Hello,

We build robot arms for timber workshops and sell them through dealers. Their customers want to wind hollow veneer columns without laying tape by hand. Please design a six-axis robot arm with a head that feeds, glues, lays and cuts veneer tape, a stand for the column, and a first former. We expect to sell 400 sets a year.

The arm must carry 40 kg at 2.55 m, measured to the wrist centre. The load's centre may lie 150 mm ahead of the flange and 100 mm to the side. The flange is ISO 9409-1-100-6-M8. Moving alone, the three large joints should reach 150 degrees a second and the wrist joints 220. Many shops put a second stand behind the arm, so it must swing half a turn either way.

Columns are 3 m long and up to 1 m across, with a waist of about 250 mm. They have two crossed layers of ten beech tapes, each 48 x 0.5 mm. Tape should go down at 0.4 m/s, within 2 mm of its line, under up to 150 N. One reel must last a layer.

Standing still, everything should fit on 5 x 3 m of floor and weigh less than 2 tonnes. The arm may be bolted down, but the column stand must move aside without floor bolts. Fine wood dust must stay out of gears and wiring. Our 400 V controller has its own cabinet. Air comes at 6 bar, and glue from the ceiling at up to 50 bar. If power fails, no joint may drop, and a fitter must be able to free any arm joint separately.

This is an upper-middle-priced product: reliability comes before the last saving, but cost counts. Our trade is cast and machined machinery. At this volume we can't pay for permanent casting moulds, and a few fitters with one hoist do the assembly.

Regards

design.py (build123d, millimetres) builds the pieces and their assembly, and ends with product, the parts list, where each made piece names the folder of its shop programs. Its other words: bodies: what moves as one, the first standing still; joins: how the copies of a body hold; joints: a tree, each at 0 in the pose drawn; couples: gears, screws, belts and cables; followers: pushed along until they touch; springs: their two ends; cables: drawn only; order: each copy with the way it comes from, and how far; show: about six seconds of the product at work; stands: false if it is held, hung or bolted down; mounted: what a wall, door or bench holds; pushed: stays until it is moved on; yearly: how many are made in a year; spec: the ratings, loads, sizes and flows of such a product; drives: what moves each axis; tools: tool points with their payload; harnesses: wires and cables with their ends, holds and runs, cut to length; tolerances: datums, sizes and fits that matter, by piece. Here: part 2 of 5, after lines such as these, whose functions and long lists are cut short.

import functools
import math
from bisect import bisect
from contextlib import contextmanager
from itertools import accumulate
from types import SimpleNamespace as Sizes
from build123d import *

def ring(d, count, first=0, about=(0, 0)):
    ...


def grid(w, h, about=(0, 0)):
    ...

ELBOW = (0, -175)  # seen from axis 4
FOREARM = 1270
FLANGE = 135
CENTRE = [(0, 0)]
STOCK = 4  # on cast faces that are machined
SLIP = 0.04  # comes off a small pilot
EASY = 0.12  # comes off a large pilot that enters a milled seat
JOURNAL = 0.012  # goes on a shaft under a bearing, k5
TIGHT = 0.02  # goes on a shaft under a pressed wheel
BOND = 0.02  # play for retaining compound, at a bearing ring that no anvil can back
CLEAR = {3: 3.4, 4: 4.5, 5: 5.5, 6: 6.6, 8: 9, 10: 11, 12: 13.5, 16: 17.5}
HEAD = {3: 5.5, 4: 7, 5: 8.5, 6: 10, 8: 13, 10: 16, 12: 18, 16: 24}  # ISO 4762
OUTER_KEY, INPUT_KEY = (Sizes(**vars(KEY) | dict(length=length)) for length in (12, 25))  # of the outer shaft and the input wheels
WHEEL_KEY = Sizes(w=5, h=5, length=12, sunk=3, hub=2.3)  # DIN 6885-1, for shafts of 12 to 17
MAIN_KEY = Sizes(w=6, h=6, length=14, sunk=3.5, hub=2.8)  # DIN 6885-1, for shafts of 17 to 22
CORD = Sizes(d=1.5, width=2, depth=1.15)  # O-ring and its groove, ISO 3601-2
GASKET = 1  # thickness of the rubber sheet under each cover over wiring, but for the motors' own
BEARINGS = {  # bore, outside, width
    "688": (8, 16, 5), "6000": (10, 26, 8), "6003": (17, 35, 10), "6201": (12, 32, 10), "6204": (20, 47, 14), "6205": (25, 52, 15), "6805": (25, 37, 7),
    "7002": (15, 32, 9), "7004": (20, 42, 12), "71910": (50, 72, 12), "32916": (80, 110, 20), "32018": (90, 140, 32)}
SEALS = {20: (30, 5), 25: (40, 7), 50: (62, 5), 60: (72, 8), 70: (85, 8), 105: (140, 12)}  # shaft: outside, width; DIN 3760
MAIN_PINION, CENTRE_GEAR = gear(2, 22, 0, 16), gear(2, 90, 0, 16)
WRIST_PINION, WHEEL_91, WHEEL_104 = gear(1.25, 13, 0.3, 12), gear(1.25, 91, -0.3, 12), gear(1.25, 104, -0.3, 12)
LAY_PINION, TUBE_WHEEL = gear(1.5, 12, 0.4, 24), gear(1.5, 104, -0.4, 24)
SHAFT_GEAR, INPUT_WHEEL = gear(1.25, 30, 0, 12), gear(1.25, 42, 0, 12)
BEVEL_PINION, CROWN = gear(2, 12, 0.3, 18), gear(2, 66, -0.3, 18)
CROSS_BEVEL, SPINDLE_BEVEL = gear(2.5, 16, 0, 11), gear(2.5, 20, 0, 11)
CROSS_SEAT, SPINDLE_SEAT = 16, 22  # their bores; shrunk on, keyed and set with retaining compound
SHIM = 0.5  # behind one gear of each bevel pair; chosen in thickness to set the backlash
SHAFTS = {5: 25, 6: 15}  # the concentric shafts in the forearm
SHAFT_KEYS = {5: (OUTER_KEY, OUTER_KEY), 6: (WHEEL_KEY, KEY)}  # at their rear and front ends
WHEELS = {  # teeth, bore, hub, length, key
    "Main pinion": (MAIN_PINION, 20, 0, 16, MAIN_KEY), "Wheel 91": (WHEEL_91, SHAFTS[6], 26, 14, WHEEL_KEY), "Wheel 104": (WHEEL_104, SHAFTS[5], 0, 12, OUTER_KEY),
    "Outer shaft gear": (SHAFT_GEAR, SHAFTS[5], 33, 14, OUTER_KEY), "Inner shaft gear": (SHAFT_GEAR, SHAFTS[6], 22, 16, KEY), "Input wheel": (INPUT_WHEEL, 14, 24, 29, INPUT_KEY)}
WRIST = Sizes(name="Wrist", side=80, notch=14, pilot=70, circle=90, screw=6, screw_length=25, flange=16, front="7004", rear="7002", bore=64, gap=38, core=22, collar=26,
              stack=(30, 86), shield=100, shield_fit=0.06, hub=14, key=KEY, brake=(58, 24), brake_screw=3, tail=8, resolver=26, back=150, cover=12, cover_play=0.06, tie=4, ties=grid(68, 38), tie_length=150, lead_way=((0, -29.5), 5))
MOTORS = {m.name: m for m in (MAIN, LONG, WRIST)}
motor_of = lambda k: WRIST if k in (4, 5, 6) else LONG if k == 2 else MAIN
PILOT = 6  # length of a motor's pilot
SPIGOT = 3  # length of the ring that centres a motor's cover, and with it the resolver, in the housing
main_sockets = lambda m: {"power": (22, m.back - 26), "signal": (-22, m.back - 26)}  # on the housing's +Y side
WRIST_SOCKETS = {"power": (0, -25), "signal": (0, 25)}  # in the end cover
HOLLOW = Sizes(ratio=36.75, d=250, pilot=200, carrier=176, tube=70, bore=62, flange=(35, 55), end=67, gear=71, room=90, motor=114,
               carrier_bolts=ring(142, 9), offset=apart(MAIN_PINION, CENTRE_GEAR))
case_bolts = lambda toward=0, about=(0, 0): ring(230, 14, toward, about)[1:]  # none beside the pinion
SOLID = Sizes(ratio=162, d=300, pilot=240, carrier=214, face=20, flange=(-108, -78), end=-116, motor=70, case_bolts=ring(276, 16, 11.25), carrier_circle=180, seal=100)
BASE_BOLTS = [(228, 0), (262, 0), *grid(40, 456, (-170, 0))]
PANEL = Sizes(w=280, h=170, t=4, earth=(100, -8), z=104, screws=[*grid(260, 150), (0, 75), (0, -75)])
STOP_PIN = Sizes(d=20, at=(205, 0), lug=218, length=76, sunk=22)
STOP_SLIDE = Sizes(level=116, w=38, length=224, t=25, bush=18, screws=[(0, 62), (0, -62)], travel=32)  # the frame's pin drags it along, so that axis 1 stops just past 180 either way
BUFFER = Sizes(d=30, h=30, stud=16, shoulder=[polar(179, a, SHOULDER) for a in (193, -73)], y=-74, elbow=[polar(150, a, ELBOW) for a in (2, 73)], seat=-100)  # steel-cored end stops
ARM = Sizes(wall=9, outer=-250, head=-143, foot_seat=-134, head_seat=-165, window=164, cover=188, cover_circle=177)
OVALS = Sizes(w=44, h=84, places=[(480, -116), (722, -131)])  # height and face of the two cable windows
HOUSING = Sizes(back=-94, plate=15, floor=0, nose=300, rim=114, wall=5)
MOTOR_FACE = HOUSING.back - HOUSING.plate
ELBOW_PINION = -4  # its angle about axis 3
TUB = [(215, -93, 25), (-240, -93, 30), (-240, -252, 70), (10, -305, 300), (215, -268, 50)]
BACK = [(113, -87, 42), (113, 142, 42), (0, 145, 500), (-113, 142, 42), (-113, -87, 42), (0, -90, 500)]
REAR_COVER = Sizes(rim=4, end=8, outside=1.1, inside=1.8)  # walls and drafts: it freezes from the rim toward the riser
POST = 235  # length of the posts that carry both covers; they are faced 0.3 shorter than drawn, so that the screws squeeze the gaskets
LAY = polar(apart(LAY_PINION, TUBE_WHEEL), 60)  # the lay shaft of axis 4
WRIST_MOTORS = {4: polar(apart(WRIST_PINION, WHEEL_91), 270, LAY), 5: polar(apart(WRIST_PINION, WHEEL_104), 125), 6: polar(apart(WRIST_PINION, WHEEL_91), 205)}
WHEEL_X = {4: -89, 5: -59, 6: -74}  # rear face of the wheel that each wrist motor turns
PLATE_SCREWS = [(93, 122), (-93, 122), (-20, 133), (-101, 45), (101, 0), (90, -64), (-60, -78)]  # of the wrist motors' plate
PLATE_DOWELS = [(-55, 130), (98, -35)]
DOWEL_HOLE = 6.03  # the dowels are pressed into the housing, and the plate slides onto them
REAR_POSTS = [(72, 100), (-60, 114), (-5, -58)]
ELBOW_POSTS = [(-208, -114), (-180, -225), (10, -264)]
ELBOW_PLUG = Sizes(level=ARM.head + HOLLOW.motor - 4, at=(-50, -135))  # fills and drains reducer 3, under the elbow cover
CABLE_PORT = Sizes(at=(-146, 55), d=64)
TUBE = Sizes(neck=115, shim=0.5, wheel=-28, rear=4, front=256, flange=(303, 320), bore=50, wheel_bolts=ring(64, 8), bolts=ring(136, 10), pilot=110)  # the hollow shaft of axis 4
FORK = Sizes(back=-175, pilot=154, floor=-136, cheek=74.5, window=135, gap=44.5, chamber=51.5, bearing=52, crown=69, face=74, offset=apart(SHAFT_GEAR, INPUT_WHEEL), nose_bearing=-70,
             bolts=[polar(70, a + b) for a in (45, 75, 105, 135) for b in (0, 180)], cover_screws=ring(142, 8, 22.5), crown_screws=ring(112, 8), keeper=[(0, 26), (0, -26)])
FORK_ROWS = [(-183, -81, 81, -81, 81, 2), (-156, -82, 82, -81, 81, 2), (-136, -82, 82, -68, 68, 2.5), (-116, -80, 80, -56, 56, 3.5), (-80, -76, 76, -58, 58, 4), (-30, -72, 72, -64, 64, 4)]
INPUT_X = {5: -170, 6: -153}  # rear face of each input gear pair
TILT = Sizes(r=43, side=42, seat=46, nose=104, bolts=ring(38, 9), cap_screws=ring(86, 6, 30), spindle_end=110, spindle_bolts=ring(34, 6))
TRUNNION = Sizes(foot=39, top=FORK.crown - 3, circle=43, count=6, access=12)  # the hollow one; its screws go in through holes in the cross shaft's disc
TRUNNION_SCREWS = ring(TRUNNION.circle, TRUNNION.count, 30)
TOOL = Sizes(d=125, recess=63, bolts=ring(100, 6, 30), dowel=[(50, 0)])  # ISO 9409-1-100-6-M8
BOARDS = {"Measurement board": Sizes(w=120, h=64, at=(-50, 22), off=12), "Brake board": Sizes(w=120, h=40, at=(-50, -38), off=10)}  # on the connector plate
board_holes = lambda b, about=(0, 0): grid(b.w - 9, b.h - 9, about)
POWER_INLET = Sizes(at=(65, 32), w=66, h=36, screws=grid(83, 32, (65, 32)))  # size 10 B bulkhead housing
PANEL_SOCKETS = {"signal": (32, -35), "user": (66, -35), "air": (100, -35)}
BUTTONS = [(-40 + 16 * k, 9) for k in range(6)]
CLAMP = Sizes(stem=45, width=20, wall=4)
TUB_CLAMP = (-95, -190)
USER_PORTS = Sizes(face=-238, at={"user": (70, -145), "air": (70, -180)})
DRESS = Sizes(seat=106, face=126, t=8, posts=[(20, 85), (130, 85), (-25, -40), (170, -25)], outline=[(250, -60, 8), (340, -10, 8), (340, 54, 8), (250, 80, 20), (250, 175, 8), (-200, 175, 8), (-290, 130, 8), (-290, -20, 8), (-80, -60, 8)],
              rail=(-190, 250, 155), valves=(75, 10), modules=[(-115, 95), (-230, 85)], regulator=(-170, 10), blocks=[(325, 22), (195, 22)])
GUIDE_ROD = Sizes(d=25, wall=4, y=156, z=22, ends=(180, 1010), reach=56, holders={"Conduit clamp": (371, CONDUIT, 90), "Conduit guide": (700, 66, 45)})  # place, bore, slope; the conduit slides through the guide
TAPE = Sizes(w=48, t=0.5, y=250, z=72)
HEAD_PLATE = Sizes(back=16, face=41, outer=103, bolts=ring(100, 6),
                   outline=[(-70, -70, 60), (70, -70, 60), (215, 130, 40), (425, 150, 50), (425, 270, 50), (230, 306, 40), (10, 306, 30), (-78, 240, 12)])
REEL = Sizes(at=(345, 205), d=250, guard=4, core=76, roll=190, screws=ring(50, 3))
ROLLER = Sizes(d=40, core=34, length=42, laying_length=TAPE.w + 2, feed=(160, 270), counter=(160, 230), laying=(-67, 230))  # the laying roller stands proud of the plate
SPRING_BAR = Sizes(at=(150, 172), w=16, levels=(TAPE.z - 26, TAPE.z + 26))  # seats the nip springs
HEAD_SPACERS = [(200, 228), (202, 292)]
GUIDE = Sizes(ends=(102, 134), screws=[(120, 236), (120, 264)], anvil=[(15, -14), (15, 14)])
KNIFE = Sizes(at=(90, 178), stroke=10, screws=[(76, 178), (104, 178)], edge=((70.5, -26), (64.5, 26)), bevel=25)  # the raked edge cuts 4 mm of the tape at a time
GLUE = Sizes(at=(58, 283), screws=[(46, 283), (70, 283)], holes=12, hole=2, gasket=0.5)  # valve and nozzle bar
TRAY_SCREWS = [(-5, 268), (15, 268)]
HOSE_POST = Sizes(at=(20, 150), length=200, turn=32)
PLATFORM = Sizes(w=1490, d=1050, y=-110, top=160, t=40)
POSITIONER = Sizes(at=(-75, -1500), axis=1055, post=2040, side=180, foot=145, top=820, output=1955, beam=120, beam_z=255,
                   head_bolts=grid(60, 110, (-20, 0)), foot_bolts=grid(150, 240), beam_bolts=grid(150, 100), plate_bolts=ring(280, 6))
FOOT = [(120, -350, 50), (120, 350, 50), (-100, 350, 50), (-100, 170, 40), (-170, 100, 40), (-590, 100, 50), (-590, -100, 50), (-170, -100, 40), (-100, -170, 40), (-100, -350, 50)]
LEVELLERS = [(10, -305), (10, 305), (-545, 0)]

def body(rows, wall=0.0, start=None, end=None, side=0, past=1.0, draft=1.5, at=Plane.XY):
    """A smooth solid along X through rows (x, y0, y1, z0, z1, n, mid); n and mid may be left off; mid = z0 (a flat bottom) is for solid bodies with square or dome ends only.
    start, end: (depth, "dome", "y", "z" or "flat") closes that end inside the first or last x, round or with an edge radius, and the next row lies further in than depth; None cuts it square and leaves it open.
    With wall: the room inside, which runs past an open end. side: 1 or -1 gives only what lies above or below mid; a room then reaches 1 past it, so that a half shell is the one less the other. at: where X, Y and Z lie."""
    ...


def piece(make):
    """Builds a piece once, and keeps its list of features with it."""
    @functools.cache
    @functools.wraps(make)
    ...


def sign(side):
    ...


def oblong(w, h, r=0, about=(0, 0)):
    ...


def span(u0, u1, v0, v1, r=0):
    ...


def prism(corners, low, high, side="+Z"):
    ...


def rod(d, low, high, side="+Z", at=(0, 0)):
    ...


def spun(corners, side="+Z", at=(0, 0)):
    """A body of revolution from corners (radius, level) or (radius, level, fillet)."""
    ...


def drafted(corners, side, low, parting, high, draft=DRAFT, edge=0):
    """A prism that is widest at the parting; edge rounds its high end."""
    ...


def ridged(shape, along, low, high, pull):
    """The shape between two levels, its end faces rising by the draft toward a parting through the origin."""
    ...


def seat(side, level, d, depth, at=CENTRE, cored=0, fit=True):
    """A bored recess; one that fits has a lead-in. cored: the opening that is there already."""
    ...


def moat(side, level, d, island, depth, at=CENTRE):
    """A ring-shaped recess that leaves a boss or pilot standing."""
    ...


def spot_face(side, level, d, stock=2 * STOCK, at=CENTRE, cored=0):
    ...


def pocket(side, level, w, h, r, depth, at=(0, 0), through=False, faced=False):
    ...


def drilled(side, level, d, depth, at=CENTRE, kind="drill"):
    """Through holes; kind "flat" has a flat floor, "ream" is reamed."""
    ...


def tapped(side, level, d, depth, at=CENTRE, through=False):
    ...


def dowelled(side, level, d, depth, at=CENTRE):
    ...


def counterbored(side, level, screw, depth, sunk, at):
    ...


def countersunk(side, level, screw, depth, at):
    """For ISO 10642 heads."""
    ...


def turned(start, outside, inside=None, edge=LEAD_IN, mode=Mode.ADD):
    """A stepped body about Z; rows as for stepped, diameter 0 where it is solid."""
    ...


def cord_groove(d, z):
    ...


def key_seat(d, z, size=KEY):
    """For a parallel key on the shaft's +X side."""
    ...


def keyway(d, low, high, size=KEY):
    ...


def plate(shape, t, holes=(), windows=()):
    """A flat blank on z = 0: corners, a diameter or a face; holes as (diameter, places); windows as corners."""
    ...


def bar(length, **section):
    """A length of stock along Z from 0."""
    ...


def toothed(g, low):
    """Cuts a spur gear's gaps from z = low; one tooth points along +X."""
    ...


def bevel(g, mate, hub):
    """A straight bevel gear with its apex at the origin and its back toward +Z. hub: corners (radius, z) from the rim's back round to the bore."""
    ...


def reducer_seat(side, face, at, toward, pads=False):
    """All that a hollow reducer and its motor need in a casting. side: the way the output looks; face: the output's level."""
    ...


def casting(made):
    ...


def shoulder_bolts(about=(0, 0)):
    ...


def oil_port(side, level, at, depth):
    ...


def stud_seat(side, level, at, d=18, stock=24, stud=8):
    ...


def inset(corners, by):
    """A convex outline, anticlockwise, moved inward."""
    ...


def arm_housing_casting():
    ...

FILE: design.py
@piece
def make_arm_housing():
    face, floor = ARM.head + HOLLOW.flange[1], ARM.head + HOLLOW.motor
    with BuildPart() as housing:
        casting(arm_housing_casting())
        pocket("+Y", HOUSING.rim + STOCK, 470, 230, 11, STOCK, (-12, -195))
        spot_face("-Y", face, HOLLOW.d + 10, 28, [ELBOW], cored=176)
        reducer_seat("-Y", ARM.head, ELBOW, ELBOW_PINION, pads=True)
        stud_seat("-Y", BUFFER.seat, BUFFER.elbow, BUFFER.d + 2, 16, BUFFER.stud)
        drilled("+Y", floor + 6, 18, 6, ELBOW_POSTS, "flat")
        tapped("+Y", floor, 6, 11, ELBOW_POSTS)
        stud_seat("+Y", floor, [TUB_CLAMP], stock=6)
        oil_port("+Y", ELBOW_PLUG.level, ELBOW_PLUG.at, 21)
        stud_seat("+Y", DRESS.seat, DRESS.posts, stock=8)
        pocket("-X", HOUSING.back - 6, 270, 250, 33, 6, (0, 34.5), faced=True)
        spot_face("-X", HOUSING.floor, 146, 7, cored=96)
        seat("-X", HOUSING.floor, BEARINGS["32916"][1], TUBE.rear + BEARINGS["32916"][2], cored=96)
        spot_face("-X", HOUSING.floor, 40, 7, [LAY])
        seat("-X", HOUSING.floor, *BEARINGS["6201"][1:], [LAY])
        drilled("-X", HOUSING.floor + 10, 24, 1, [LAY], "flat")
        tapped("-X", HOUSING.back, 6, 15, PLATE_SCREWS)
        dowelled("-X", HOUSING.back, 6, 10, PLATE_DOWELS)
        drilled("-X", USER_PORTS.face - 4, 30, 4, USER_PORTS.at.values(), "flat")
        tapped("-X", USER_PORTS.face, 20, 12, USER_PORTS.at.values(), through=True)
        spot_face("+X", HOUSING.nose, 196, cored=126)
        seat("+X", HOUSING.nose, BEARINGS["32018"][1], HOUSING.nose - TUBE.front, cored=116)
        seat("+Z", TUB[0][1], CABLE_PORT.d, 12, [CABLE_PORT.at], fit=False)
        oil_port("+Z", 140, (-45, -35), 75)
    return housing.part


@functools.cache
def rear_cover_casting():
    start, top = GASKET - MOTOR_FACE - STOCK, POST - MOTOR_FACE
    outer = drafted(BACK, "+X", start, start, top + REAR_COVER.end, REAR_COVER.outside, 18)
    return outer, [drafted(inset(BACK, REAR_COVER.rim), "+X", start - 70, start, top, REAR_COVER.inside, 11)]


@piece
def make_rear_cover():
    """x runs rearward."""
    with BuildPart() as cover:
        casting(rear_cover_casting())
        pocket("-X", GASKET - MOTOR_FACE - STOCK, 240, 256, 11, STOCK, (0, 28))
        pocket("-Z", TUB[0][1] + 1, 130, CABLE_PORT.d - 4, 20, 17, [-v for v in CABLE_PORT.at])
        drilled("+X", POST + REAR_COVER.end - MOTOR_FACE, CLEAR[6], REAR_COVER.end + 1, [(-y, z) for y, z in REAR_POSTS])
    return cover.part


@functools.cache
def elbow_cover_casting():
    start, top = HOUSING.rim + GASKET - STOCK, ARM.head + HOLLOW.motor + POST
    outer = drafted(TUB, "+Y", start, start, top + HOUSING.wall, edge=14)
    return outer, [drafted(inset(TUB, HOUSING.wall), "+Y", start - 30, start, top, edge=9)]


@piece
def make_elbow_cover():
    with BuildPart() as cover:
        casting(elbow_cover_casting())
        pocket("-Y", HOUSING.rim + GASKET - STOCK, 470, 236, 11, STOCK, (-12, -195))
        drilled("+Y", ARM.head + HOLLOW.motor + POST + HOUSING.wall, CLEAR[6], HOUSING.wall + 1, ELBOW_POSTS)
    return cover.part


@functools.cache
def forearm_casting():
    root, tip = TUBE.flange[1], FOREARM + FORK.back
    outer = spun([(0, root - 10), (85, root - 10), (85, root + 40), (80, 420, 30), (68, 446, 40), (58, tip - 24), (80, tip - 18), (80, tip + 12), (0, tip + 12)], "+X")
    room = spun([(0, root - 70), (100, root - 70), (100, root - STOCK), (50, root - STOCK), (50, root + 30), (70, root + 44, 10), (69, 414, 20), (58, 442, 40), (49, tip - 44, 14), (21, tip - 18), (21, tip + 70), (0, tip + 70)], "+X")
    collar = spun([(TUBE.neck / 2, tip - 40), (TUBE.neck / 2, tip - 16, 3), (82, tip - 16), (110, tip - 22), (110, tip - 30)], "+X")  # leaves the screw face without draft
    return ridged(outer, "+X", root - 3, tip + 6, "+Z"), [ridged(room, "+X", root - 60, tip + 60, "+Z"), collar]


@piece
def make_forearm():
    root, tip = TUBE.flange[1], FOREARM + FORK.back
    with BuildPart() as forearm:
        casting(forearm_casting())
        spot_face("-X", root, 172, 6, cored=96)
        seat("-X", root, TUBE.pilot, 7, cored=96)
        tapped("-X", root, 8, 19, TUBE.bolts)
        spot_face("+X", tip + 3, 168, 6, cored=38)
        moat("+X", tip + 3, 200, FORK.pilot - EASY, 3)
        seat("+X", tip + 3, *BEARINGS["6205"][1:], cored=38)
        drilled("+X", tip + 3, CLEAR[8], 20, FORK.bolts)
    return forearm.part


@functools.cache
def wrist_fork_casting():
    cheeks = ridged(rod(2 * FORK.cheek, -90, 90, "+Y"), "+Y", -FORK.face - 2, FORK.face + 2, "+Z")
    whole = ridged(body(FORK_ROWS), "+X", FORK.back - 3, 0, "+Z").fuse(cheeks)
    lean = 100 * math.tan(math.radians(1.1))
    gap = prism([(s * (FORK.gap + abs(k) * lean), s * k * 100) for s in (1, -1) for k in (-1, 0, 1)], -200, 100, "+X")
    gap = gap & prism([(-36, 0), (-106, 100), (110, 100), (110, -100), (-106, -100)], -60, 60, "+Y")
    sweep = spun([(0, -20), (TILT.r + 1, -20), (TILT.r + 1, 76), (52, 86), (52, 170), (0, 170)], "+X")
    fingers = [spun([(0, FORK.floor - 10), (r, FORK.floor - 10), (r - 1, tip, r - 2), (0, tip + 0.1)], "+X", (y, 0)) for y, r, tip in ((0, 20, -66), (FORK.offset, 12, -72), (-FORK.offset, 12, -72))]
    room = ridged(prism(oblong(140, 58, 28), FORK.back - 70, FORK.floor, "+X").cut(*(prism([(s * 69.9, 0), (s * 67, 40), (s * 80, 0), (s * 67, -40)], -300, 0, "+X") for s in (1, -1))), "+X", FORK.back - 60, FORK.floor - STOCK, "+Z")
    return whole.cut(gap).cut(sweep.moved(Rot(0, 127, 0))).cut(sweep.moved(Rot(0, -127, 0))), [room.fuse(*fingers, prism([(-125, -37, 5), (-107, -37, 5), (-76, 0, 8), (-107, 37, 5), (-125, 37, 5)], -60, 60, "+Y"))]


@piece
def make_wrist_fork():
    pinions = [(s * FORK.offset, 0) for s in (1, -1)]
    with BuildPart() as fork:
        casting(wrist_fork_casting())
        spot_face("-X", FORK.back, 170, 6)
        seat("-X", FORK.back, FORK.pilot, 3)
        pocket("-X", FORK.back + 3, 149, 66, 33, FORK.floor - FORK.back - 3)
        seat("-X", FORK.floor, BEARINGS["7002"][1], FORK.nose_bearing - FORK.floor, pinions)
        drilled("-X", FORK.nose_bearing, 30, 14, pinions, "flat")
        drilled("-X", FORK.nose_bearing + 14, 26, 9.5, pinions, "flat")
        tapped("-X", FORK.back + 3, 8, 13, FORK.bolts)
        tapped("-X", FORK.floor, 4, 8, FORK.keeper)
        for side in ("+Y", "-Y"):
            s, boss = sign(side), FORK.bearing + BEARINGS["71910"][2]
            spot_face(side, s * FORK.face, 2 * FORK.cheek + 4, 8)
            seat(side, s * FORK.face, FORK.window, FORK.face - boss)
            moat(side, s * boss, FORK.window - 0.5, 86, boss - FORK.chamber)
            seat(side, s * boss, *BEARINGS["71910"][1:])
            seat(side, s * FORK.bearing, SEALS[50][0], 9)
            tapped(side, s * FORK.face, 3, 8, FORK.cover_screws)
    return fork.part


@functools.cache
def tilt_housing_casting():
    r = TILT.r
    nose = spun([(0, -r), (r, -r, r - 1), (r, 80, 10), (49, 89, 4), (49, 115), (0, 115)], "+X")
    trunnions = ridged(rod(64, -60, 60, "+Y"), "+Y", -TILT.side - 3, TILT.side + 3, "+Z")
    room = spun([(0, -35), (35, -35, 34), (35, 30), (32, 36), (32, 190), (0, 190)], "+X").cut(prism(span(-60, 30, -60, -28), -60, 60))
    return ridged(nose, "+X", -60, TILT.nose + 3, "+Z").fuse(trunnions), [ridged(room, "+X", -60, 180, "+Z")]


@piece
def make_tilt_housing():
    with BuildPart() as housing:
        casting(tilt_housing_casting())
        spot_face("+X", TILT.nose, 104, 5, cored=60)
        seat("+X", TILT.nose, BEARINGS["71910"][1], TILT.nose - TILT.seat, cored=60)
        tapped("+X", TILT.nose, 5, 10, TILT.cap_screws)
        for side in ("+Y", "-Y"):
            spot_face(side, sign(side) * TILT.side, 68, 5)
        seat("+Y", TILT.side, 50, TILT.side - TRUNNION.foot)
        seat("+Y", TRUNNION.foot, BEARINGS["6003"][1], 16)
        tapped("+Y", TRUNNION.foot, 4, 16, TRUNNION_SCREWS, through=True)
        seat("-Y", -TILT.side, BEARINGS["6000"][1], 12)
        drilled("-Y", 12 - TILT.side, 22, 3, kind="flat")
        tapped("-Y", -TILT.side, 6, 15, TILT.bolts, through=True)
    return housing.part


# ---- Standard parts
@piece
def make_screw(norm, d, length):
    with BuildPart() as screw:
        if norm != "ISO4762":
            height = (0.55 if norm == "ISO7380" else 0.8) * d
            add(spun([(0, -length), (d / 2 - 0.4, -length), (d / 2, 0.4 - length), (d / 2, 0), (0.9 * d, 0), (0.9 * d, height - 0.4 * d), (0.7 * d, height - 0.17 * d), (0.4 * d, height), (0, height)]))
        else:
            height = d
            turned(-length, [(d, 0), (HEAD[d], d)], edge=0.4)
        add(prism(ring(0.7 * d if norm != "ISO4762" else 0.92 * d, 6), 0.45 * height, height), mode=Mode.SUBTRACT)
    return screw.part


@piece
def make_countersunk_screw(d, length):
    with BuildPart() as screw:
        add(spun([(0, -length), (d / 2 - 0.4, -length), (d / 2, 0.4 - length), (d / 2, -0.62 * d), (1.12 * d, 0), (0, 0)]))
        add(prism(ring(0.72 * d, 6), -0.44 * d, 0), mode=Mode.SUBTRACT)
    return screw.part


@piece
def make_set_screw():
    with BuildPart() as screw:
        turned(-6, [(4, 0)])
        add(prism(ring(2.3, 6), -2.5, 0), mode=Mode.SUBTRACT)
    return screw.part


@piece
def make_sleeve(bore, d, length):
    with BuildPart() as sleeve:
        add(spun(span(bore / 2, d / 2, 0, length)))
    return sleeve.part


@piece
def make_ball_cage(bore, d, width):
    balls = round(math.pi * (bore + d) / 2 / (0.8 * (d - bore)))
    with BuildPart() as cage:
        add(spun(span((5 * bore + 3 * d) / 16, (3 * bore + 5 * d) / 16, width / 2 - (d - bore) / 3.4, width / 2 + (d - bore) / 3.4)))
        add([Solid.make_sphere((d - bore) / 4).moved(Rot(0, 0, 360 * k / balls) * Pos((bore + d) / 4, 0, width / 2) * Rot(0, 90, 0)) for k in range(balls)], clean=False)
    return cage.part


@piece
def make_lip_seal(shaft):
    d, width = SEALS[shaft]
    with BuildPart() as seal:
        add(spun([(shaft / 2, 0), (shaft / 2 + 1.5, 0), (shaft / 2 + 2, width - 1.5), (d / 2 - 1.5, width - 1.5), (d / 2 - 1.5, 0), (d / 2, 0), (d / 2, width), (shaft / 2 + 0.8, width), (shaft / 2, 1.5)]))
    return seal.part


@piece
def make_o_ring(bore):
    with BuildPart() as o_ring:
        Torus((bore + CORD.d) / 2, CORD.d / 2)
    return o_ring.part


@piece
def make_key(w, h, length):
    with BuildPart() as key:
        add(prism(oblong(w, length, w / 2), 0, h, "+X"))
    return key.part


@piece
def make_spacer_bolt(d, across, length, stud):
    with BuildPart() as spacer:
        add(prism(ring(across / math.cos(math.pi / 6), 6), 0, length))
        add(rod(d, -stud, 0))
        drilled("+Z", length, d, 2 * d + 1)
    return spacer.part


@piece
def make_oil_plug():
    with BuildPart() as plug:
        turned(-10, [(12, 0), (28, 8)])
        add(prism(ring(9, 6), 3, 8), mode=Mode.SUBTRACT)
    return plug.part


@piece
def make_buffer():
    with BuildPart() as buffer:
        turned(-BUFFER.stud, [(BUFFER.stud, 0), (BUFFER.d, 4), (BUFFER.d, BUFFER.d - 4, BUFFER.h)])
        add(prism(ring(11.5, 6), BUFFER.h - 8, BUFFER.h), mode=Mode.SUBTRACT)
    return buffer.part


@piece
def make_cable_clamp(bore, stem):
    with BuildPart() as clamp:
        turned(-8, [(8, 0), (14, stem)])
        add(rod(bore + 2 * CLAMP.wall, -CLAMP.width / 2, CLAMP.width / 2, "+X", (0, stem)))
        add(rod(bore, -CLAMP.width, CLAMP.width, "+X", (0, stem)), mode=Mode.SUBTRACT)
    return clamp.part


@piece
def make_round_socket():
    with BuildPart() as socket:
        turned(-14, [(20, 0), (26, 6), (23, 20)], [(0, 18), (19, 20)])
    return socket.part


@piece
def make_panel_socket():
    with BuildPart() as socket:
        add([prism(oblong(17, 13, 2), -WRIST.cover, 0), prism(oblong(21, 15), 0, 3)])
        pocket("+Z", 3, 14, 10, 0, 9)
    return socket.part


# ---- Servo motors
def motor_outline(m, ribbed=False):
    h, n = m.side / 2, m.side / 2 - m.notch
    flutes = [p for y in (-0.72 * n, 0.72 * n) for p in ((h, y - 3), (h - 1.5, y - 1.5), (h - 1.5, y + 1.5), (h, y + 3))] if ribbed else []
    quarter = [(h - 2, -n), (h, 2 - n), *flutes, (h, n - 2), (h - 2, n), (n + 3, n), (n, n + 3)]
    return [(x * c - y * s, x * s + y * c) for c, s in ((1, 0), (0, 1), (-1, 0), (0, -1)) for x, y in quarter]


@piece
def make_motor_flange(size):
    m = MOTORS[size]
    shaft, outside, width = BEARINGS[m.front]
    with BuildPart() as flange:
        turned(-PILOT, [(m.pilot - EASY, 0), (1.5 * m.side, m.flange), (m.bore - 4 - SLIP, m.flange + 3)], [(SEALS[shaft][0], SEALS[shaft][1] - PILOT), (m.collar + 2, m.flange - width), (outside, m.flange + 3)])
        add(prism(oblong(m.side, m.side, 8), -PILOT, m.flange + 3), mode=Mode.INTERSECT)
        cord_groove(m.pilot, -PILOT / 2)
        drilled("+Z", m.flange, CLEAR[m.screw], m.flange, ring(m.circle, 4, 45))
        tapped("+Z", m.flange, m.tie, m.flange, m.ties, through=True)
    return flange.part


@piece
def make_motor_housing(size):
    m = MOTORS[size]
    length = m.back - m.flange
    with BuildPart() as housing:
        bar(length, type="polygon", outline=motor_outline(m, ribbed=True), holes=[ring(m.bore - 6, 36), *(ring(m.tie + 1.6, 8, 0, tie) for tie in m.ties)])
        turned(0, [(1.5 * m.side, length)], [(m.bore - 4, m.stack[0] - m.flange), (m.bore, m.shield - m.flange), (m.bore + 2, length)], mode=Mode.INTERSECT)
        if m is not WRIST:
            tapped("+Y", m.side / 2, 20, 24, [(x, z - m.flange) for x, z in main_sockets(m).values()], through=True)
    return housing.part


def shield_width(m):
    return BEARINGS[m.rear][2] + 3


def brake_screws(m):
    return ring(m.brake[0] - 2 * m.brake_screw - 2, 3)


@piece
def make_motor_shield(size):
    """Shrunk into the housing; it takes the brake's torque."""
    m = MOTORS[size]
    shaft, outside, width = BEARINGS[m.rear]
    with BuildPart() as shield:
        turned(0, [(m.bore + 2 + m.shield_fit, shield_width(m))], [(outside, width), (outside - 5, shield_width(m))])
        tapped("+Z", shield_width(m), m.brake_screw, shield_width(m), brake_screws(m), through=True)
        drilled("+Z", shield_width(m), m.lead_way[1], shield_width(m), m.lead_way[:1])
    return shield.part


def tie_seat(m):
    return m.tie_length + 8


@piece
def make_motor_cover(size):
    m = MOTORS[size]
    top = SPIGOT + m.cover
    with BuildPart() as cover:
        plate(motor_outline(m), top)
        moat("-Z", 0, 1.25 * m.side, m.bore + 2 - m.cover_play, SPIGOT)
        seat("-Z", 0, m.bore - 4, SPIGOT, fit=False)
        seat("-Z", SPIGOT, m.resolver, 8)
        counterbored("+Z", top, m.tie, m.cover, m.back + m.cover - tie_seat(m), m.ties)
        for at in WRIST_SOCKETS.values() if m is WRIST else ():
            pocket("+Z", top, 17, 13, 2, top, at, through=True)
    return cover.part


def pinion_level(axis):
    return MOTOR_FACE - WHEEL_X[axis] - WRIST_PINION.width if axis > 3 else HOLLOW.gear - HOLLOW.motor


@piece
def make_motor_shaft(axis):
    """The main motors have a keyed shaft; on the wrist motors the pinion is cut on the shaft."""
    m, low = motor_of(axis), pinion_level(axis)
    front, rear = BEARINGS[m.front][0] + JOURNAL, BEARINGS[m.rear][0] + JOURNAL
    nose = [(WRIST_PINION.tip, low + WRIST_PINION.width), (13.5, low + WRIST_PINION.width + 12)] if axis > 3 else [(20 + TIGHT, low + MAIN_PINION.width)]
    with BuildPart() as shaft:
        turned(low, [*nose, (front, m.flange), (m.collar, m.stack[0]), (m.core + TIGHT, m.stack[1]), (round(rear) + 5, m.shield),
                     (rear, m.shield + shield_width(m)), (m.hub + TIGHT, m.back - 8), (m.tail + JOURNAL, m.back + 6)], edge=0.3)
        key_seat(m.hub, m.shield + shield_width(m) + 10, m.key)
        if axis > 3:
            toothed(WRIST_PINION, low)
        else:
            key_seat(20, low + MAIN_PINION.width / 2, MAIN_KEY)
    return shaft.part


@piece
def make_stator(size):
    m = MOTORS[size]
    with BuildPart() as stator:
        add([spun(span(m.gap / 2, (m.bore - SLIP) / 2, *m.stack)), spun(span(m.gap / 2 + 2, m.bore / 2 - 5, m.stack[0] - 10, m.stack[1] + 10, 3))])
    return stator.part


@piece
def make_brake(size):
    m = MOTORS[size]
    d, length = m.brake
    with BuildPart() as brake:
        turned(0, [(d, length)], [(m.hub + 13, 4), (0.7 * d + 1, 9), (m.hub + 13, length)])
        drilled("+Z", length, CLEAR[m.brake_screw], length, brake_screws(m))
    return brake.part


@piece
def make_brake_disc(size):
    m = MOTORS[size]
    with BuildPart() as disc:
        turned(0, [(m.hub + 12, 4.2), (0.7 * m.brake[0], 8.8), (m.hub + 12, 20)], [(m.hub, 20)], edge=0.2)
        keyway(m.hub, 0, 20, m.key)
    return disc.part


# ---- Reducers
@piece
def make_hollow_case():
    h = HOLLOW
    with BuildPart() as case:
        turned(3, [(h.pilot, h.flange[0]), (h.d, h.flange[1]), (h.pilot - EASY, h.end)], [(h.carrier + 0.1, 22), (h.carrier - 11.9, 46), (h.carrier + 0.1, h.end)])
        cord_groove(h.pilot, h.end - 5)
        drilled("-Z", h.flange[0], CLEAR[10], 20, case_bolts())
    return case.part


@piece
def make_hollow_carrier():
    h = HOLLOW
    with BuildPart() as carrier:
        turned(-6, [(h.tube - SLIP, 0), (h.carrier, 21.95), (h.carrier - 12, 46.05), (h.carrier, 64), (h.tube, 87.05), (h.tube + 6, 89), (h.tube, h.motor - 4)], [(h.bore, h.motor - 4)])
        tapped("-Z", 0, 12, 21, h.carrier_bolts)
    return carrier.part


@piece
def make_centre_gear():
    h = HOLLOW
    with BuildPart() as centre:
        turned(64.05, [(100, h.gear), (CENTRE_GEAR.tip, h.gear + CENTRE_GEAR.width)], [(h.tube + 0.1, h.gear + CENTRE_GEAR.width)])
        toothed(CENTRE_GEAR, h.gear)
    return centre.part


@piece
def make_shoulder_case():
    s = SOLID
    with BuildPart() as case:
        turned(s.end, [(s.pilot - EASY, s.flange[0]), (s.d, s.flange[1]), (s.pilot + 6, 4)], [(0, -111), (s.carrier + 0.1, -72), (s.carrier - 15.9, -28), (s.carrier + 0.1, 4)])
        tapped("-Z", s.flange[0], 12, 30, s.case_bolts, through=True)
    return case.part


@piece
def make_shoulder_carrier():
    s = SOLID
    with BuildPart() as carrier:
        turned(-108, [(s.carrier, -72.05), (s.carrier - 16, -27.95), (s.carrier - EASY, s.face)], [(44.1, s.face)])
        tapped("+Z", s.face, 16, 28, shoulder_bolts())
    return carrier.part


@piece
def make_shoulder_input():
    top = SOLID.motor + pinion_level(2) + MAIN_PINION.width
    with BuildPart() as shaft:
        turned(-110, [(44, top)], [(0, top - 18), (20, top)])
        keyway(20, top - 18, top, MAIN_KEY)
    return shaft.part


# ---- Gears and shafts of the upper arm
@piece
def make_wheel(name):
    g, bore, hub, length, key_size = WHEELS[name]
    with BuildPart() as wheel:
        turned(0, [(g.tip, g.width)] + [(hub, length)] * bool(hub), [(bore, length)], edge=0.3)
        keyway(bore, 0, length, key_size)
        if g.z > 80:
            drilled("+Z", g.width, 24, g.width, ring(0.58 * g.tip, 6, 30))
        toothed(g, 0)
    return wheel.part


@piece
def make_tube_wheel():
    top = TUBE.rear - TUBE.wheel
    with BuildPart() as wheel:
        turned(0, [(TUBE_WHEEL.tip, TUBE_WHEEL.width), (88, top), (TUBE.bore + 2 - SLIP, top + 5)], [(BEARINGS["6805"][1], 7), (33, top + 5)], edge=0.3)
        drilled("-Z", 0, CLEAR[8], top, TUBE.wheel_bolts)
        toothed(TUBE_WHEEL, 0)
    return wheel.part


@piece
def make_lay_shaft():
    end = TUBE.wheel + LAY_PINION.width
    with BuildPart() as shaft:
        turned(HOUSING.back - 9, [(12, HOUSING.back), (15 + TIGHT, WHEEL_X[4] + WHEEL_91.width), (19, TUBE.wheel - 14), (15, TUBE.wheel), (LAY_PINION.tip, end), (15, HOUSING.floor), (12 - BOND, HOUSING.floor + 9)], edge=0.3)
        key_seat(15, WHEEL_X[4] + 5, WHEEL_KEY)
        toothed(LAY_PINION, TUBE.wheel)
    return shaft.part


@piece
def make_tube_shaft():
    back, face = TUBE.flange
    with BuildPart() as shaft:
        turned(TUBE.rear + TUBE.shim, [(80, TUBE.front - 4), (90 + TIGHT, TUBE.front + 32), (105, back), (164, face), (TUBE.pilot - EASY, face + 6)], [(TUBE.bore + 2, TUBE.rear + 6), (TUBE.bore, face + 6)])
        counterbored("-Z", back, 8, face - back, 8.5, TUBE.bolts)
        cord_groove(TUBE.pilot, face + 3)
        tapped("-Z", TUBE.rear + TUBE.shim, 8, 16, TUBE.wheel_bolts)
    return shaft.part


@piece
def make_shim():
    """Chosen in thickness to preload the tapered bearings of axis 4."""
    with BuildPart() as shim:
        plate(79, TUBE.shim, [(TUBE.bore + 2.6, CENTRE), (CLEAR[8], TUBE.wheel_bolts)])
    return shim.part


def shaft_ends(axis):
    return WHEEL_X[axis], FOREARM + INPUT_X[axis] + SHAFT_GEAR.width


def shaft_length(axis):
    return shaft_ends(axis)[1] - shaft_ends(axis)[0]


@piece
def make_drive_shaft(axis):
    length, d = shaft_length(axis), SHAFTS[axis]
    with BuildPart() as shaft:
        add(spun(span(8.3 if axis == 5 else 0, (d + (JOURNAL if axis == 5 else TIGHT)) / 2, 0, length)))
        for side, level, size in zip(("-Z", "+Z"), (0, length), SHAFT_KEYS[axis]):
            key_seat(d, level - sign(side) * 7, size)
            if axis == 5:
                dowelled(side, level, 17, 12)
    return shaft.part


@piece
def make_flanged_bush():
    with BuildPart() as bush:
        turned(-11, [(16.95, 0), (23, 0.95)], [(15.08, 0.95)], edge=0.2)
    return bush.part


@piece
def make_motor_plate():
    """Closes the gear room; z runs forward from the motors' face."""
    t = HOUSING.plate
    with BuildPart() as motor_plate:
        plate(BACK, t)
        seat("-Z", 0, WRIST.pilot, PILOT + 0.5, WRIST_MOTORS.values())
        drilled("-Z", PILOT + 0.5, 24, t - PILOT - 0.5, WRIST_MOTORS.values())
        tapped("-Z", 0, WRIST.screw, 10.5, [p for at in WRIST_MOTORS.values() for p in ring(WRIST.circle, 4, 45, at)] + REAR_POSTS)  # blind, as oil stands behind them
        counterbored("-Z", 0, 6, t, 6.5, PLATE_SCREWS)
        drilled("+Z", t, DOWEL_HOLE, t, PLATE_DOWELS, "ream")
        seat("+Z", t, *BEARINGS["6201"][1:], [LAY])
        drilled("+Z", t - 10, 24, 1, [LAY], "flat")
    return motor_plate.part


# ---- Wrist
@piece
def make_bevel_pinion():
    wheel, end, journal, hub = -INPUT_X[6] - INPUT_WHEEL.width, -INPUT_X[5], (15 + JOURNAL) / 2, (14 + TIGHT) / 2
    with BuildPart() as pinion:
        bevel(BEVEL_PINION, CROWN, [(9.5, -FORK.nose_bearing), (journal, -FORK.nose_bearing), (journal, wheel), (hub, wheel), (hub, end), (0, end)])
        key_seat(14, (wheel + end) / 2, INPUT_KEY)
    return pinion.part


@piece
def make_crown_wheel():
    back = FORK.crown - FORK.offset
    with BuildPart() as crown:
        bevel(CROWN, BEVEL_PINION, [(66, back), (45, back)])
        drilled("+Z", back, 5, 7.5, FORK.crown_screws)
    return crown.part


@piece
def make_cross_bevel():
    with BuildPart() as pinion:
        bevel(CROSS_BEVEL, SPINDLE_BEVEL, [(16, 29), (11, 29), (11, 33), (CROSS_SEAT / 2, 33)])
        keyway(CROSS_SEAT, 10, 33)
    return pinion.part


@piece
def make_spindle_bevel():
    with BuildPart() as wheel:
        bevel(SPINDLE_BEVEL, CROSS_BEVEL, [(20, 27), (15, 27), (15, 30), (SPINDLE_SEAT / 2, 30)])
        keyway(SPINDLE_SEAT, 10, 30)
    return wheel.part


def crown_hub(start, rows, inside=None):
    turned(start, [*rows, (90 - SLIP, FORK.crown + SHIM), (124, FORK.face)], inside)
    drilled("+Z", FORK.face, CLEAR[5], FORK.face - FORK.crown - SHIM, FORK.crown_screws)


@piece
def make_crown_shim():
    with BuildPart() as shim:
        plate(124, SHIM, [(90.6, CENTRE), (CLEAR[5], FORK.crown_screws)])
    return shim.part


@piece
def make_drive_trunnion():
    with BuildPart() as trunnion:
        crown_hub(TILT.side - 3.5, [(26 - SLIP, TILT.side), (50, FORK.bearing + 12), (56, FORK.crown - 2)])
        counterbored("+Z", FORK.face, 6, FORK.face - TILT.side, 8, TILT.bolts)
    return trunnion.part


@piece
def make_hollow_trunnion():
    with BuildPart() as trunnion:
        turned(TRUNNION.foot, [(50 - SLIP, TILT.side + 1), (50, FORK.bearing + 12), (56, TRUNNION.top)], [(BEARINGS["6003"][1], 43), (30, TRUNNION.top)], edge=0.3)
        countersunk("+Z", TRUNNION.top, 4, TRUNNION.top - TRUNNION.foot, TRUNNION_SCREWS)
    return trunnion.part


@piece
def make_cross_shaft():
    with BuildPart() as shaft:
        crown_hub(-38, [(10, -30), (14, 16), (CROSS_SEAT + 1.5 * TIGHT, 33), (17, 43), (22, FORK.crown - 2)])
        key_seat(CROSS_SEAT, 26)
        drilled("+Z", FORK.face, TRUNNION.access, FORK.face - FORK.crown + 2, ring(TRUNNION.circle, TRUNNION.count, 45))
    return shaft.part


@piece
def make_spindle():
    with BuildPart() as spindle:
        turned(15, [(SPINDLE_SEAT + 2 * TIGHT, 30 + SHIM), (30, 40), (56, TILT.seat), (50, TILT.nose - 2), (50 - SLIP, TILT.spindle_end)])
        key_seat(SPINDLE_SEAT, 23)
        tapped("+Z", TILT.spindle_end, 6, 15, TILT.spindle_bolts)
    return spindle.part


@piece
def make_spacer(bore, d, length):
    with BuildPart() as spacer:
        turned(0, [(d, length)], [(bore, length)], edge=0.3)
    return spacer.part


@piece
def make_nose_cap():
    with BuildPart() as cap:
        turned(-2, [(72 - SLIP, 0), (98, 10)], [(66, 2), (SEALS[60][0], 10)])
        counterbored("+Z", 10, 5, 10, 5.5, TILT.cap_screws)
    return cap.part


@piece
def make_tool_flange():
    with BuildPart() as flange:
        turned(TILT.nose - 2, [(56, TILT.nose), (60, FLANGE - 16), (TOOL.d, FLANGE)], [(50, TILT.spindle_end), (0, FLANGE - 6), (TOOL.recess, FLANGE)])
        counterbored("+Z", FLANGE - 6, 6, FLANGE - 6 - TILT.spindle_end, 7, TILT.spindle_bolts)
        tapped("+Z", FLANGE, 8, 16, TOOL.bolts, through=True)
        dowelled("+Z", FLANGE, 8, 10, TOOL.dowel)
    return flange.part


@piece
def make_cheek_cover():
    with BuildPart() as cover:
        turned(-4.5, [(FORK.window - EASY, 0), (2 * FORK.cheek, 7)], [(128, 4), (0, 7)])
        cord_groove(FORK.window, -2)
        drilled("+Z", 7, CLEAR[3], 7, FORK.cover_screws)
    return cover.part


@piece
def make_bearing_keeper():
    with BuildPart() as keeper:
        plate(62, 3, [(CLEAR[4], FORK.keeper)])
    return keeper.part


# ---- Small pieces of the arm
@piece
def make_stop_pin():
    """One hangs from the frame and one stands on the stop slide."""
    with BuildPart() as pin:
        turned(-STOP_PIN.sunk, [(STOP_PIN.d + 2 * TIGHT, 0), (26, STOP_PIN.length - STOP_PIN.sunk)], edge=1)
    return pin.part


@piece
def make_stop_slide():
    s, slot = STOP_SLIDE, STOP_SLIDE.bush + 0.6
    with BuildPart() as slide:
        plate(oblong(s.w, s.length, 10), s.t, windows=[oblong(slot, s.bush + 2 * s.travel, slot / 2, at) for at in s.screws])
        drilled("+Z", s.t, STOP_PIN.d, s.t, kind="ream")
    return slide.part


@piece
def make_arm_cover():
    with BuildPart() as cover:
        plate(ARM.cover, 3, [(CLEAR[5], ring(ARM.cover_circle, 4, 45))])
    return cover.part


@piece
def make_gasket(cover):
    """The rear cover's is open where the cables pass."""
    y, half = CABLE_PORT.at[1], CABLE_PORT.d / 2 - 2
    shape, holes, windows = {
        "Arm": (ARM.cover, [(ARM.window, CENTRE), (CLEAR[5], ring(ARM.cover_circle, 4, 45))], []),
        "Panel": (oblong(PANEL.w, PANEL.h, 10), [(CLEAR[6], PANEL.screws)], [oblong(238, 128, 8)]),
        "Rear": (BACK, [], [inset(BACK, REAR_COVER.rim), span(y - half, y + half, -100, -70)]),
        "Elbow": (TUB, [], [inset(TUB, HOUSING.wall)])}[cover]
    with BuildPart() as sheet:
        plate(shape, GASKET, holes, windows)
    return sheet.part


@piece
def make_button_cap():
    with BuildPart() as cap:
        add(spun([(5.6, 0), (7.5, 0), (7.5, 7), (0, 7), (0, 6), (5.6, 6)]))
    return cap.part


@piece
def make_oval_grommet(bore):
    with BuildPart() as grommet:
        add([prism(oblong(OVALS.w, OVALS.h, OVALS.w / 2), -8, 0), prism(oblong(OVALS.w + 6, OVALS.h + 6, OVALS.w / 2 + 3), 0, 3)])
        if bore:
            drilled("+Z", 3, bore, 11, [(0, -20)])
    return grommet.part


@piece
def make_connector_plate():
    brake = BOARDS["Brake board"]
    with BuildPart() as panel:
        plate(oblong(PANEL.w, PANEL.h, 10), PANEL.t, [(CLEAR[6], PANEL.screws), (11, [(brake.at[0] + x, brake.at[1] + y) for x, y in BUTTONS]), (20.4, PANEL_SOCKETS.values())],
              [oblong(POWER_INLET.w, POWER_INLET.h, 3, POWER_INLET.at)])
        tapped("+Z", PANEL.t, 4, PANEL.t, [*POWER_INLET.screws, PANEL.earth], through=True)
        tapped("+Z", PANEL.t, 3, PANEL.t, [p for b in BOARDS.values() for p in board_holes(b, b.at)], through=True)
    return panel.part


@piece
def make_power_inlet():
    with BuildPart() as inlet:
        add([prism(oblong(93, 43, 4), 0, 4), prism(oblong(73, 43, 4), 4, 28), prism(oblong(POWER_INLET.w - 2, POWER_INLET.h - 2, 3), -10, 0)])
        pocket("+Z", 28, 66, 36, 3, 14)
        drilled("+Z", 4, CLEAR[4], 4, [(x - POWER_INLET.at[0], y - POWER_INLET.at[1]) for x, y in POWER_INLET.screws])
    return inlet.part


@piece
def make_nut(d, across, height):
    with BuildPart() as nut:
        add(prism(ring(across / math.cos(math.pi / 6), 6), 0, height))
        drilled("+Z", height, d, height)
    return nut.part


@piece
def make_board(name):
    b = BOARDS[name]
    with BuildPart() as board:
        plate(oblong(b.w, b.h), 1.6, [(3.2, board_holes(b))])
    return board.part


# ---- Dress pack
def pair(at, pitch):
    return [(at[0] - pitch / 2, at[1]), (at[0] + pitch / 2, at[1])]


def rail_screws():
    return pair(((DRESS.rail[0] + DRESS.rail[1]) / 2, DRESS.rail[2]), 360)


def block_screws():
    return [(x, z + s * 20) for x, z in DRESS.blocks for s in (1, -1)]


@piece
def make_dress_plate():
    """Its z looks toward the arm housing."""
    with BuildPart() as dress:
        plate(DRESS.outline, DRESS.t, [(CLEAR[8], DRESS.posts)])
        tapped("+Z", DRESS.t, 5, DRESS.t, pair(DRESS.valves, 150) + pair(DRESS.regulator, 70) + rail_screws() + block_screws() + [p for at in DRESS.modules for p in pair(at, 94)], through=True)
    return dress.part


@piece
def make_rail():
    quarter = [(20, -18), (20, -4), (16, -4), (16, -9), (13, -9), (8, -4), (8, 4), (13, 9), (16, 9), (16, 4), (20, 4), (20, 18)]
    with BuildPart() as rail:
        bar(DRESS.rail[1] - DRESS.rail[0], type="polygon", outline=[(x * c - y * s, x * s + y * c) for c, s in ((1, 0), (0, 1), (-1, 0), (0, -1)) for x, y in quarter], holes=[])
        counterbored("+X", 20, 5, 40, 13, [(0, x - DRESS.rail[0]) for x, z in rail_screws()])
    return rail.part

@piece
def make_valve_terminal():
    with BuildPart() as terminal:
        add([prism(oblong(164, 90, 4), 0, 12), prism(span(-66, -46, -45, 45, 3), 12, 62), prism(span(46, 66, -45, 45, 3), 12, 50)])
        for k in range(6):
            add([prism(oblong(13, 84, 1, (15 * k - 37.5, 0)), 12, 56), *(rod(9, 56, 64, "+Z", (15 * k - 37.5, y)) for y in (14, 30))])
        drilled("+Z", 12, CLEAR[5], 12, pair((0, 0), 150))
    return terminal.part


@piece
def make_input_module():
    with BuildPart() as module:
        add([prism(oblong(106, 32, 8), 0, 12), prism(oblong(80, 32, 3), 12, 24), *(rod(14, 24, 36, "+Z", (x, 0)) for x in (-27, -9, 9, 27))])
        drilled("+Z", 12, CLEAR[5], 12, pair((0, 0), 94))
    return module.part


@piece
def make_regulator():
    with BuildPart() as regulator:
        add([prism(oblong(84, 30, 4), 0, 12), prism(oblong(44, 44, 5), 0, 46), rod(40, 46, 62), rod(30, -50, 62, "+Y", (0, 24))])
        drilled("+Z", 12, CLEAR[5], 12, pair((0, 0), 70))
    return regulator.part


@piece
def make_rod_clamp():
    with BuildPart() as block:
        add(prism(oblong(26, 52, 3), 0, 42))
        add(rod(GUIDE_ROD.d, -20, 20, "+X", (0, GUIDE_ROD.y - DRESS.face - DRESS.t)), mode=Mode.SUBTRACT)
        drilled("+Z", 42, CLEAR[5], 42, [(0, 20), (0, -20)])
    return block.part


@piece
def make_tube(d, wall, length):
    with BuildPart() as tube:
        bar(length, type="tube", d=d, wall=wall)
    return tube.part


@piece
def make_rod_cap():
    with BuildPart() as cap:
        turned(-12, [(GUIDE_ROD.d - 2 * GUIDE_ROD.wall + 4 * TIGHT, 0), (GUIDE_ROD.d, 3)], edge=1)
    return cap.part


@piece
def make_conduit_holder(bore, slope):
    eye = Pos(GUIDE_ROD.reach, 0, 0) * Rot(-slope, 0, 0)
    with BuildPart() as holder:
        add([rod(GUIDE_ROD.d + 16, -20, 20), rod(18, 0, GUIDE_ROD.reach, "+X"), rod(bore + 12, -10, 10).moved(eye)])
        add([rod(GUIDE_ROD.d, -20, 20), rod(bore, -20, 20).moved(eye)], mode=Mode.SUBTRACT)
    return holder.part


# ---- Winding head
@piece
def make_adapter():
    with BuildPart() as adapter:
        turned(-5, [(TOOL.recess - SLIP, 0), (TOOL.d, HEAD_PLATE.back)], [(40, HEAD_PLATE.back)])
        counterbored("+Z", HEAD_PLATE.back, 8, HEAD_PLATE.back, 9, TOOL.bolts)
        tapped("+Z", HEAD_PLATE.back, 8, HEAD_PLATE.back, HEAD_PLATE.bolts[1:], through=True)
        drilled("+Z", HEAD_PLATE.back, 8, HEAD_PLATE.back, TOOL.dowel, "ream")
    return adapter.part


@piece
def make_head_plate():
    t = HEAD_PLATE.face - HEAD_PLATE.back
    with BuildPart() as head:
        plate(HEAD_PLATE.outline, t)
        drilled("+Z", t, CLEAR[8], t, [*HEAD_PLATE.bolts[1:], REEL.at, HOSE_POST.at])
        drilled("+Z", t, CLEAR[5], t, [SPRING_BAR.at, ROLLER.laying, *HEAD_SPACERS, *GUIDE.screws, *KNIFE.screws, *GLUE.screws, *TRAY_SCREWS])
    return head.part


@piece
def make_outer_plate():
    with BuildPart() as outer:
        plate([(140, 156, 10), (182, 156, 10), (218, 215, 10), (218, 308, 10), (124, 308, 10), (124, 215, 10)], 9, [(38.5, [ROLLER.feed])])
        drilled("+Z", 9, CLEAR[5], 9, [SPRING_BAR.at, *HEAD_SPACERS])
        drilled("+Z", 9, CLEAR[4], 9, grid(47.1, 47.1, ROLLER.feed))  # NEMA 23
    return outer.part


@piece
def make_pillar(d, length, thread):
    with BuildPart() as pillar:
        bar(length, type="round", d=d)
        tapped("+Z", length, thread, 2 * thread + 3)
        tapped("-Z", 0, thread, 2 * thread + 3)
    return pillar.part


@piece
def make_spring_bar():
    length = HEAD_PLATE.outer - HEAD_PLATE.face
    with BuildPart() as spring_bar:
        bar(length, type="rect", w=30, h=SPRING_BAR.w, r=0)
        for side, level in (("+Z", length), ("-Z", 0)):
            tapped(side, level, 5, 13, [(-7, 0)])
        tapped("+Y", SPRING_BAR.w / 2, 4, SPRING_BAR.w, [(3, z - HEAD_PLATE.face) for z in SPRING_BAR.levels], through=True)
    return spring_bar.part


@piece
def make_counter_axle():
    with BuildPart() as axle:
        turned(-30.5, [(8, 30.5)])
        drilled("+Y", 4, 4.2, 8, [(0, z - TAPE.z) for z in SPRING_BAR.levels])
    return axle.part


@piece
def make_laying_axle():
    with BuildPart() as axle:
        turned(0, [(20, 5), (10, TAPE.z - HEAD_PLATE.face - 21), (8, TAPE.z - HEAD_PLATE.face + 23)])
        tapped("-Z", 0, 5, 10)
    return axle.part


@piece
def make_idle_roller(length=ROLLER.length):
    with BuildPart() as roller:
        turned(-length / 2, [(ROLLER.core, length / 2)], [(16, -16), (13, 16), (16, length / 2)])
    return roller.part


@piece
def make_feed_roller():
    with BuildPart() as roller:
        turned(-21, [(ROLLER.core, 21), (22, 30)], [(8, 30)])
        tapped("+X", 11, 4, 11, [(0, 25.5)], through=True)
    return roller.part


@piece
def make_stepper():
    with BuildPart() as stepper:
        add([prism(oblong(57, 57, 5), 0, 56), rod(38.1, -1.6, 0), prism(span(28, 36, -8, 8), 42, 54)])
        drilled("-Z", -1.6, 8.1, 50)
        drilled("-Z", 0, 4, 10, grid(47.1, 47.1))
    return stepper.part


@piece
def make_stepper_shaft():
    with BuildPart() as shaft:
        add(rod(8, -36, 48))
        add(prism(span(3.5, 5, -4, 4), -36, -6), mode=Mode.SUBTRACT)
    return shaft.part


@piece
def make_reel_axle():
    with BuildPart() as axle:
        turned(0, [(19.9, 52.1)])
        tapped("-Z", 0, 8, 18)
        tapped("+Z", 52.1, 8, 16)
    return axle.part


@piece
def make_reel_core():
    with BuildPart() as core:
        turned(-25, [(REEL.core, 25)], [(20, 25)])
        tapped("+Z", 25, 4, 12, REEL.screws)
    return core.part


@piece
def make_reel_disc():
    with BuildPart() as disc:
        plate(REEL.d, 3, [(32, CENTRE), (CLEAR[4], REEL.screws)])
    return disc.part


@piece
def make_reel_guard():
    """The reel's inner cheek stands still, as the conduit may lie against it."""
    with BuildPart() as guard:
        plate(REEL.d + 20, REEL.guard, [(CLEAR[8], CENTRE)])
    return guard.part


@piece
def make_tape_guide():
    with BuildPart() as guide:
        add(prism(span(*GUIDE.ends, TAPE.y - 21, TAPE.y + 21, 2), 0, 60))
        add(prism([(GUIDE.ends[0], TAPE.y - 0.8), (GUIDE.ends[1], TAPE.y - 3), (GUIDE.ends[1], TAPE.y + 3), (GUIDE.ends[0], TAPE.y + 0.8)], 6, 56), mode=Mode.SUBTRACT)
        drilled("-Z", 0, 3.8, 16, GUIDE.screws, "printed")
        drilled("-X", GUIDE.ends[0], 2.3, 10, [(TAPE.y + y, TAPE.z - HEAD_PLATE.face + z) for y, z in GUIDE.anvil], "printed")
    return guide.part


@piece
def make_drip_tray():
    with BuildPart() as tray:
        add(prism(span(-20, 32, TAPE.y + 8, TAPE.y + 34, 3), 0, 100))
        add(prism(span(-17, 29, TAPE.y, TAPE.y + 31), 18, 97), mode=Mode.SUBTRACT)
        drilled("-Z", 0, 3.8, 16, TRAY_SCREWS, "printed")
    return tray.part


@piece
def make_knife_cylinder():
    with BuildPart() as cylinder:
        add(prism(oblong(40, 46, 3), 0, 56))
        drilled("+Y", 23, 12.1, 40, [(0, TAPE.z - HEAD_PLATE.face)])
        drilled("-Z", 0, 5, 12, pair((0, 0), 28))
    return cylinder.part


@piece
def make_knife_ram():
    with BuildPart() as ram:
        add([rod(12, -17, 26, "+Y"), prism(span(-8, 7.8, 26, 40), -26, 26)])
        drilled("+X", 7.8, 4, 9, [(33, -16), (33, 16)])
    return ram.part


@piece
def make_blade():
    with BuildPart() as blade:
        plate([(27, -26), *KNIFE.edge, (27, 26)], 2, [(CLEAR[4], [(33, -16), (33, 16)])])
        (x0, y0), (x1, y1) = KNIFE.edge
        wedge = prism([(0, 2), (-2 / math.tan(math.radians(KNIFE.bevel)), 0), (1, 0), (1, 2)], -5, 60, "+Y")
        add(wedge.moved(Location((x0, y0, 0), math.degrees(math.atan2(x0 - x1, y1 - y0)))), mode=Mode.SUBTRACT)
    return blade.part


@piece
def make_counter_blade():
    """x from the tape's middle plane."""
    with BuildPart() as counter:
        plate(span(0.8, 21, -26, 26), 2, [(3.2, GUIDE.anvil)])
    return counter.part


@piece
def make_glue_valve():
    with BuildPart() as valve:
        add([prism(oblong(46, 42, 3), 0, 96), prism(oblong(40, 36, 6), 96, 134), rod(16, 21, 36, "+Y", (0, 16))])
        drilled("-Z", 0, 5, 12, pair((0, 0), 24))
        drilled("+Z", 134, 12, 14)
        drilled("-Y", -21, 4, 10, [(x, TAPE.z - HEAD_PLATE.face) for x in (-13, 0, 13)])
    return valve.part


@piece
def make_glue_solenoid():
    with BuildPart() as solenoid:
        add([prism(oblong(44, 40, 5), 0, 34), prism(oblong(52, 30, 6), 34, 62), rod(12, -12, 0)])
    return solenoid.part


@piece
def make_nozzle_bar():
    """Its z looks from the valve toward the tape."""
    with BuildPart() as nozzle:
        plate(oblong(38, 56, 2), 10)
        pocket("-Z", 0, 6, TAPE.w + 2, 3, 5)
        drilled("+Z", 10, GLUE.hole, 5, [(0, (k - (GLUE.holes - 1) / 2) * TAPE.w / GLUE.holes) for k in range(GLUE.holes)])
        counterbored("+Z", 10, 4, 10, 5, pair((0, 0), 26))
    return nozzle.part


@piece
def make_nozzle_gasket():
    with BuildPart() as gasket:
        plate(oblong(38, 56, 2), GLUE.gasket, [(CLEAR[4], pair((0, 0), 26))], [oblong(6, TAPE.w + 2, 3)])
    return gasket.part


# ---- Platform and positioner
@piece
def make_box_tube(w, h, wall, length):
    with BuildPart() as tube:
        bar(length, type="box", w=w, h=h, wall=wall, r=2 * wall)
    return tube.part


@piece
def make_bearer():
    length, height = PLATFORM.d - 20, PLATFORM.top - PLATFORM.t
    with BuildPart() as bearer:
        bar(length, type="box", w=100, h=height, wall=6, r=12)
        drilled("+Y", height / 2, CLEAR[16], 6, [(0, 30), (0, length - 30)])  # for the floor's M16 anchors
    return bearer.part


@piece
def make_platform_plate():
    with BuildPart() as deck:
        plate(oblong(PLATFORM.w, PLATFORM.d, 10, (0, PLATFORM.y)), PLATFORM.t)
        tapped("+Z", PLATFORM.t, 16, PLATFORM.t, [(y, -x) for x, y in BASE_BOLTS], through=True)
    return deck.part


@piece
def make_foot_plate(t):
    """The upper plate is 20 thick and takes the post; the lower one takes the levelling feet."""
    with BuildPart() as foot:
        plate(FOOT, t, [(24, LEVELLERS)] * (t == 20))
        tapped("+Z", t, 16 if t == 20 else 20, t, POSITIONER.foot_bolts if t == 20 else LEVELLERS, through=True)
    return foot.part


@piece
def make_leveller():
    with BuildPart() as leveller:
        turned(0, [(80, 6), (80, 30, 16), (20, 110)])
    return leveller.part


@piece
def make_post_sole():
    with BuildPart() as sole:
        plate([(s * x, s * y, 10) for s in (1, -1) for x, y in ((165, -100), (165, 100), (115, 150), (-115, 150))], 15, [(CLEAR[16], POSITIONER.foot_bolts)], [oblong(150, 150, 10)])
    return sole.part


@piece
def make_post_cap():
    with BuildPart() as cap:
        plate(oblong(POSITIONER.side, POSITIONER.side, 12), 20, [(CLEAR[16], POSITIONER.head_bolts)])
    return cap.part


@piece
def make_beam_plate(on_post):
    with BuildPart() as end:
        plate(oblong(176, 150, 6), 20 if on_post else 12, [] if on_post else [(CLEAR[12], POSITIONER.beam_bolts)])
        if on_post:
            tapped("+Z", 20, 12, 20, POSITIONER.beam_bolts, through=True)
    return end.part
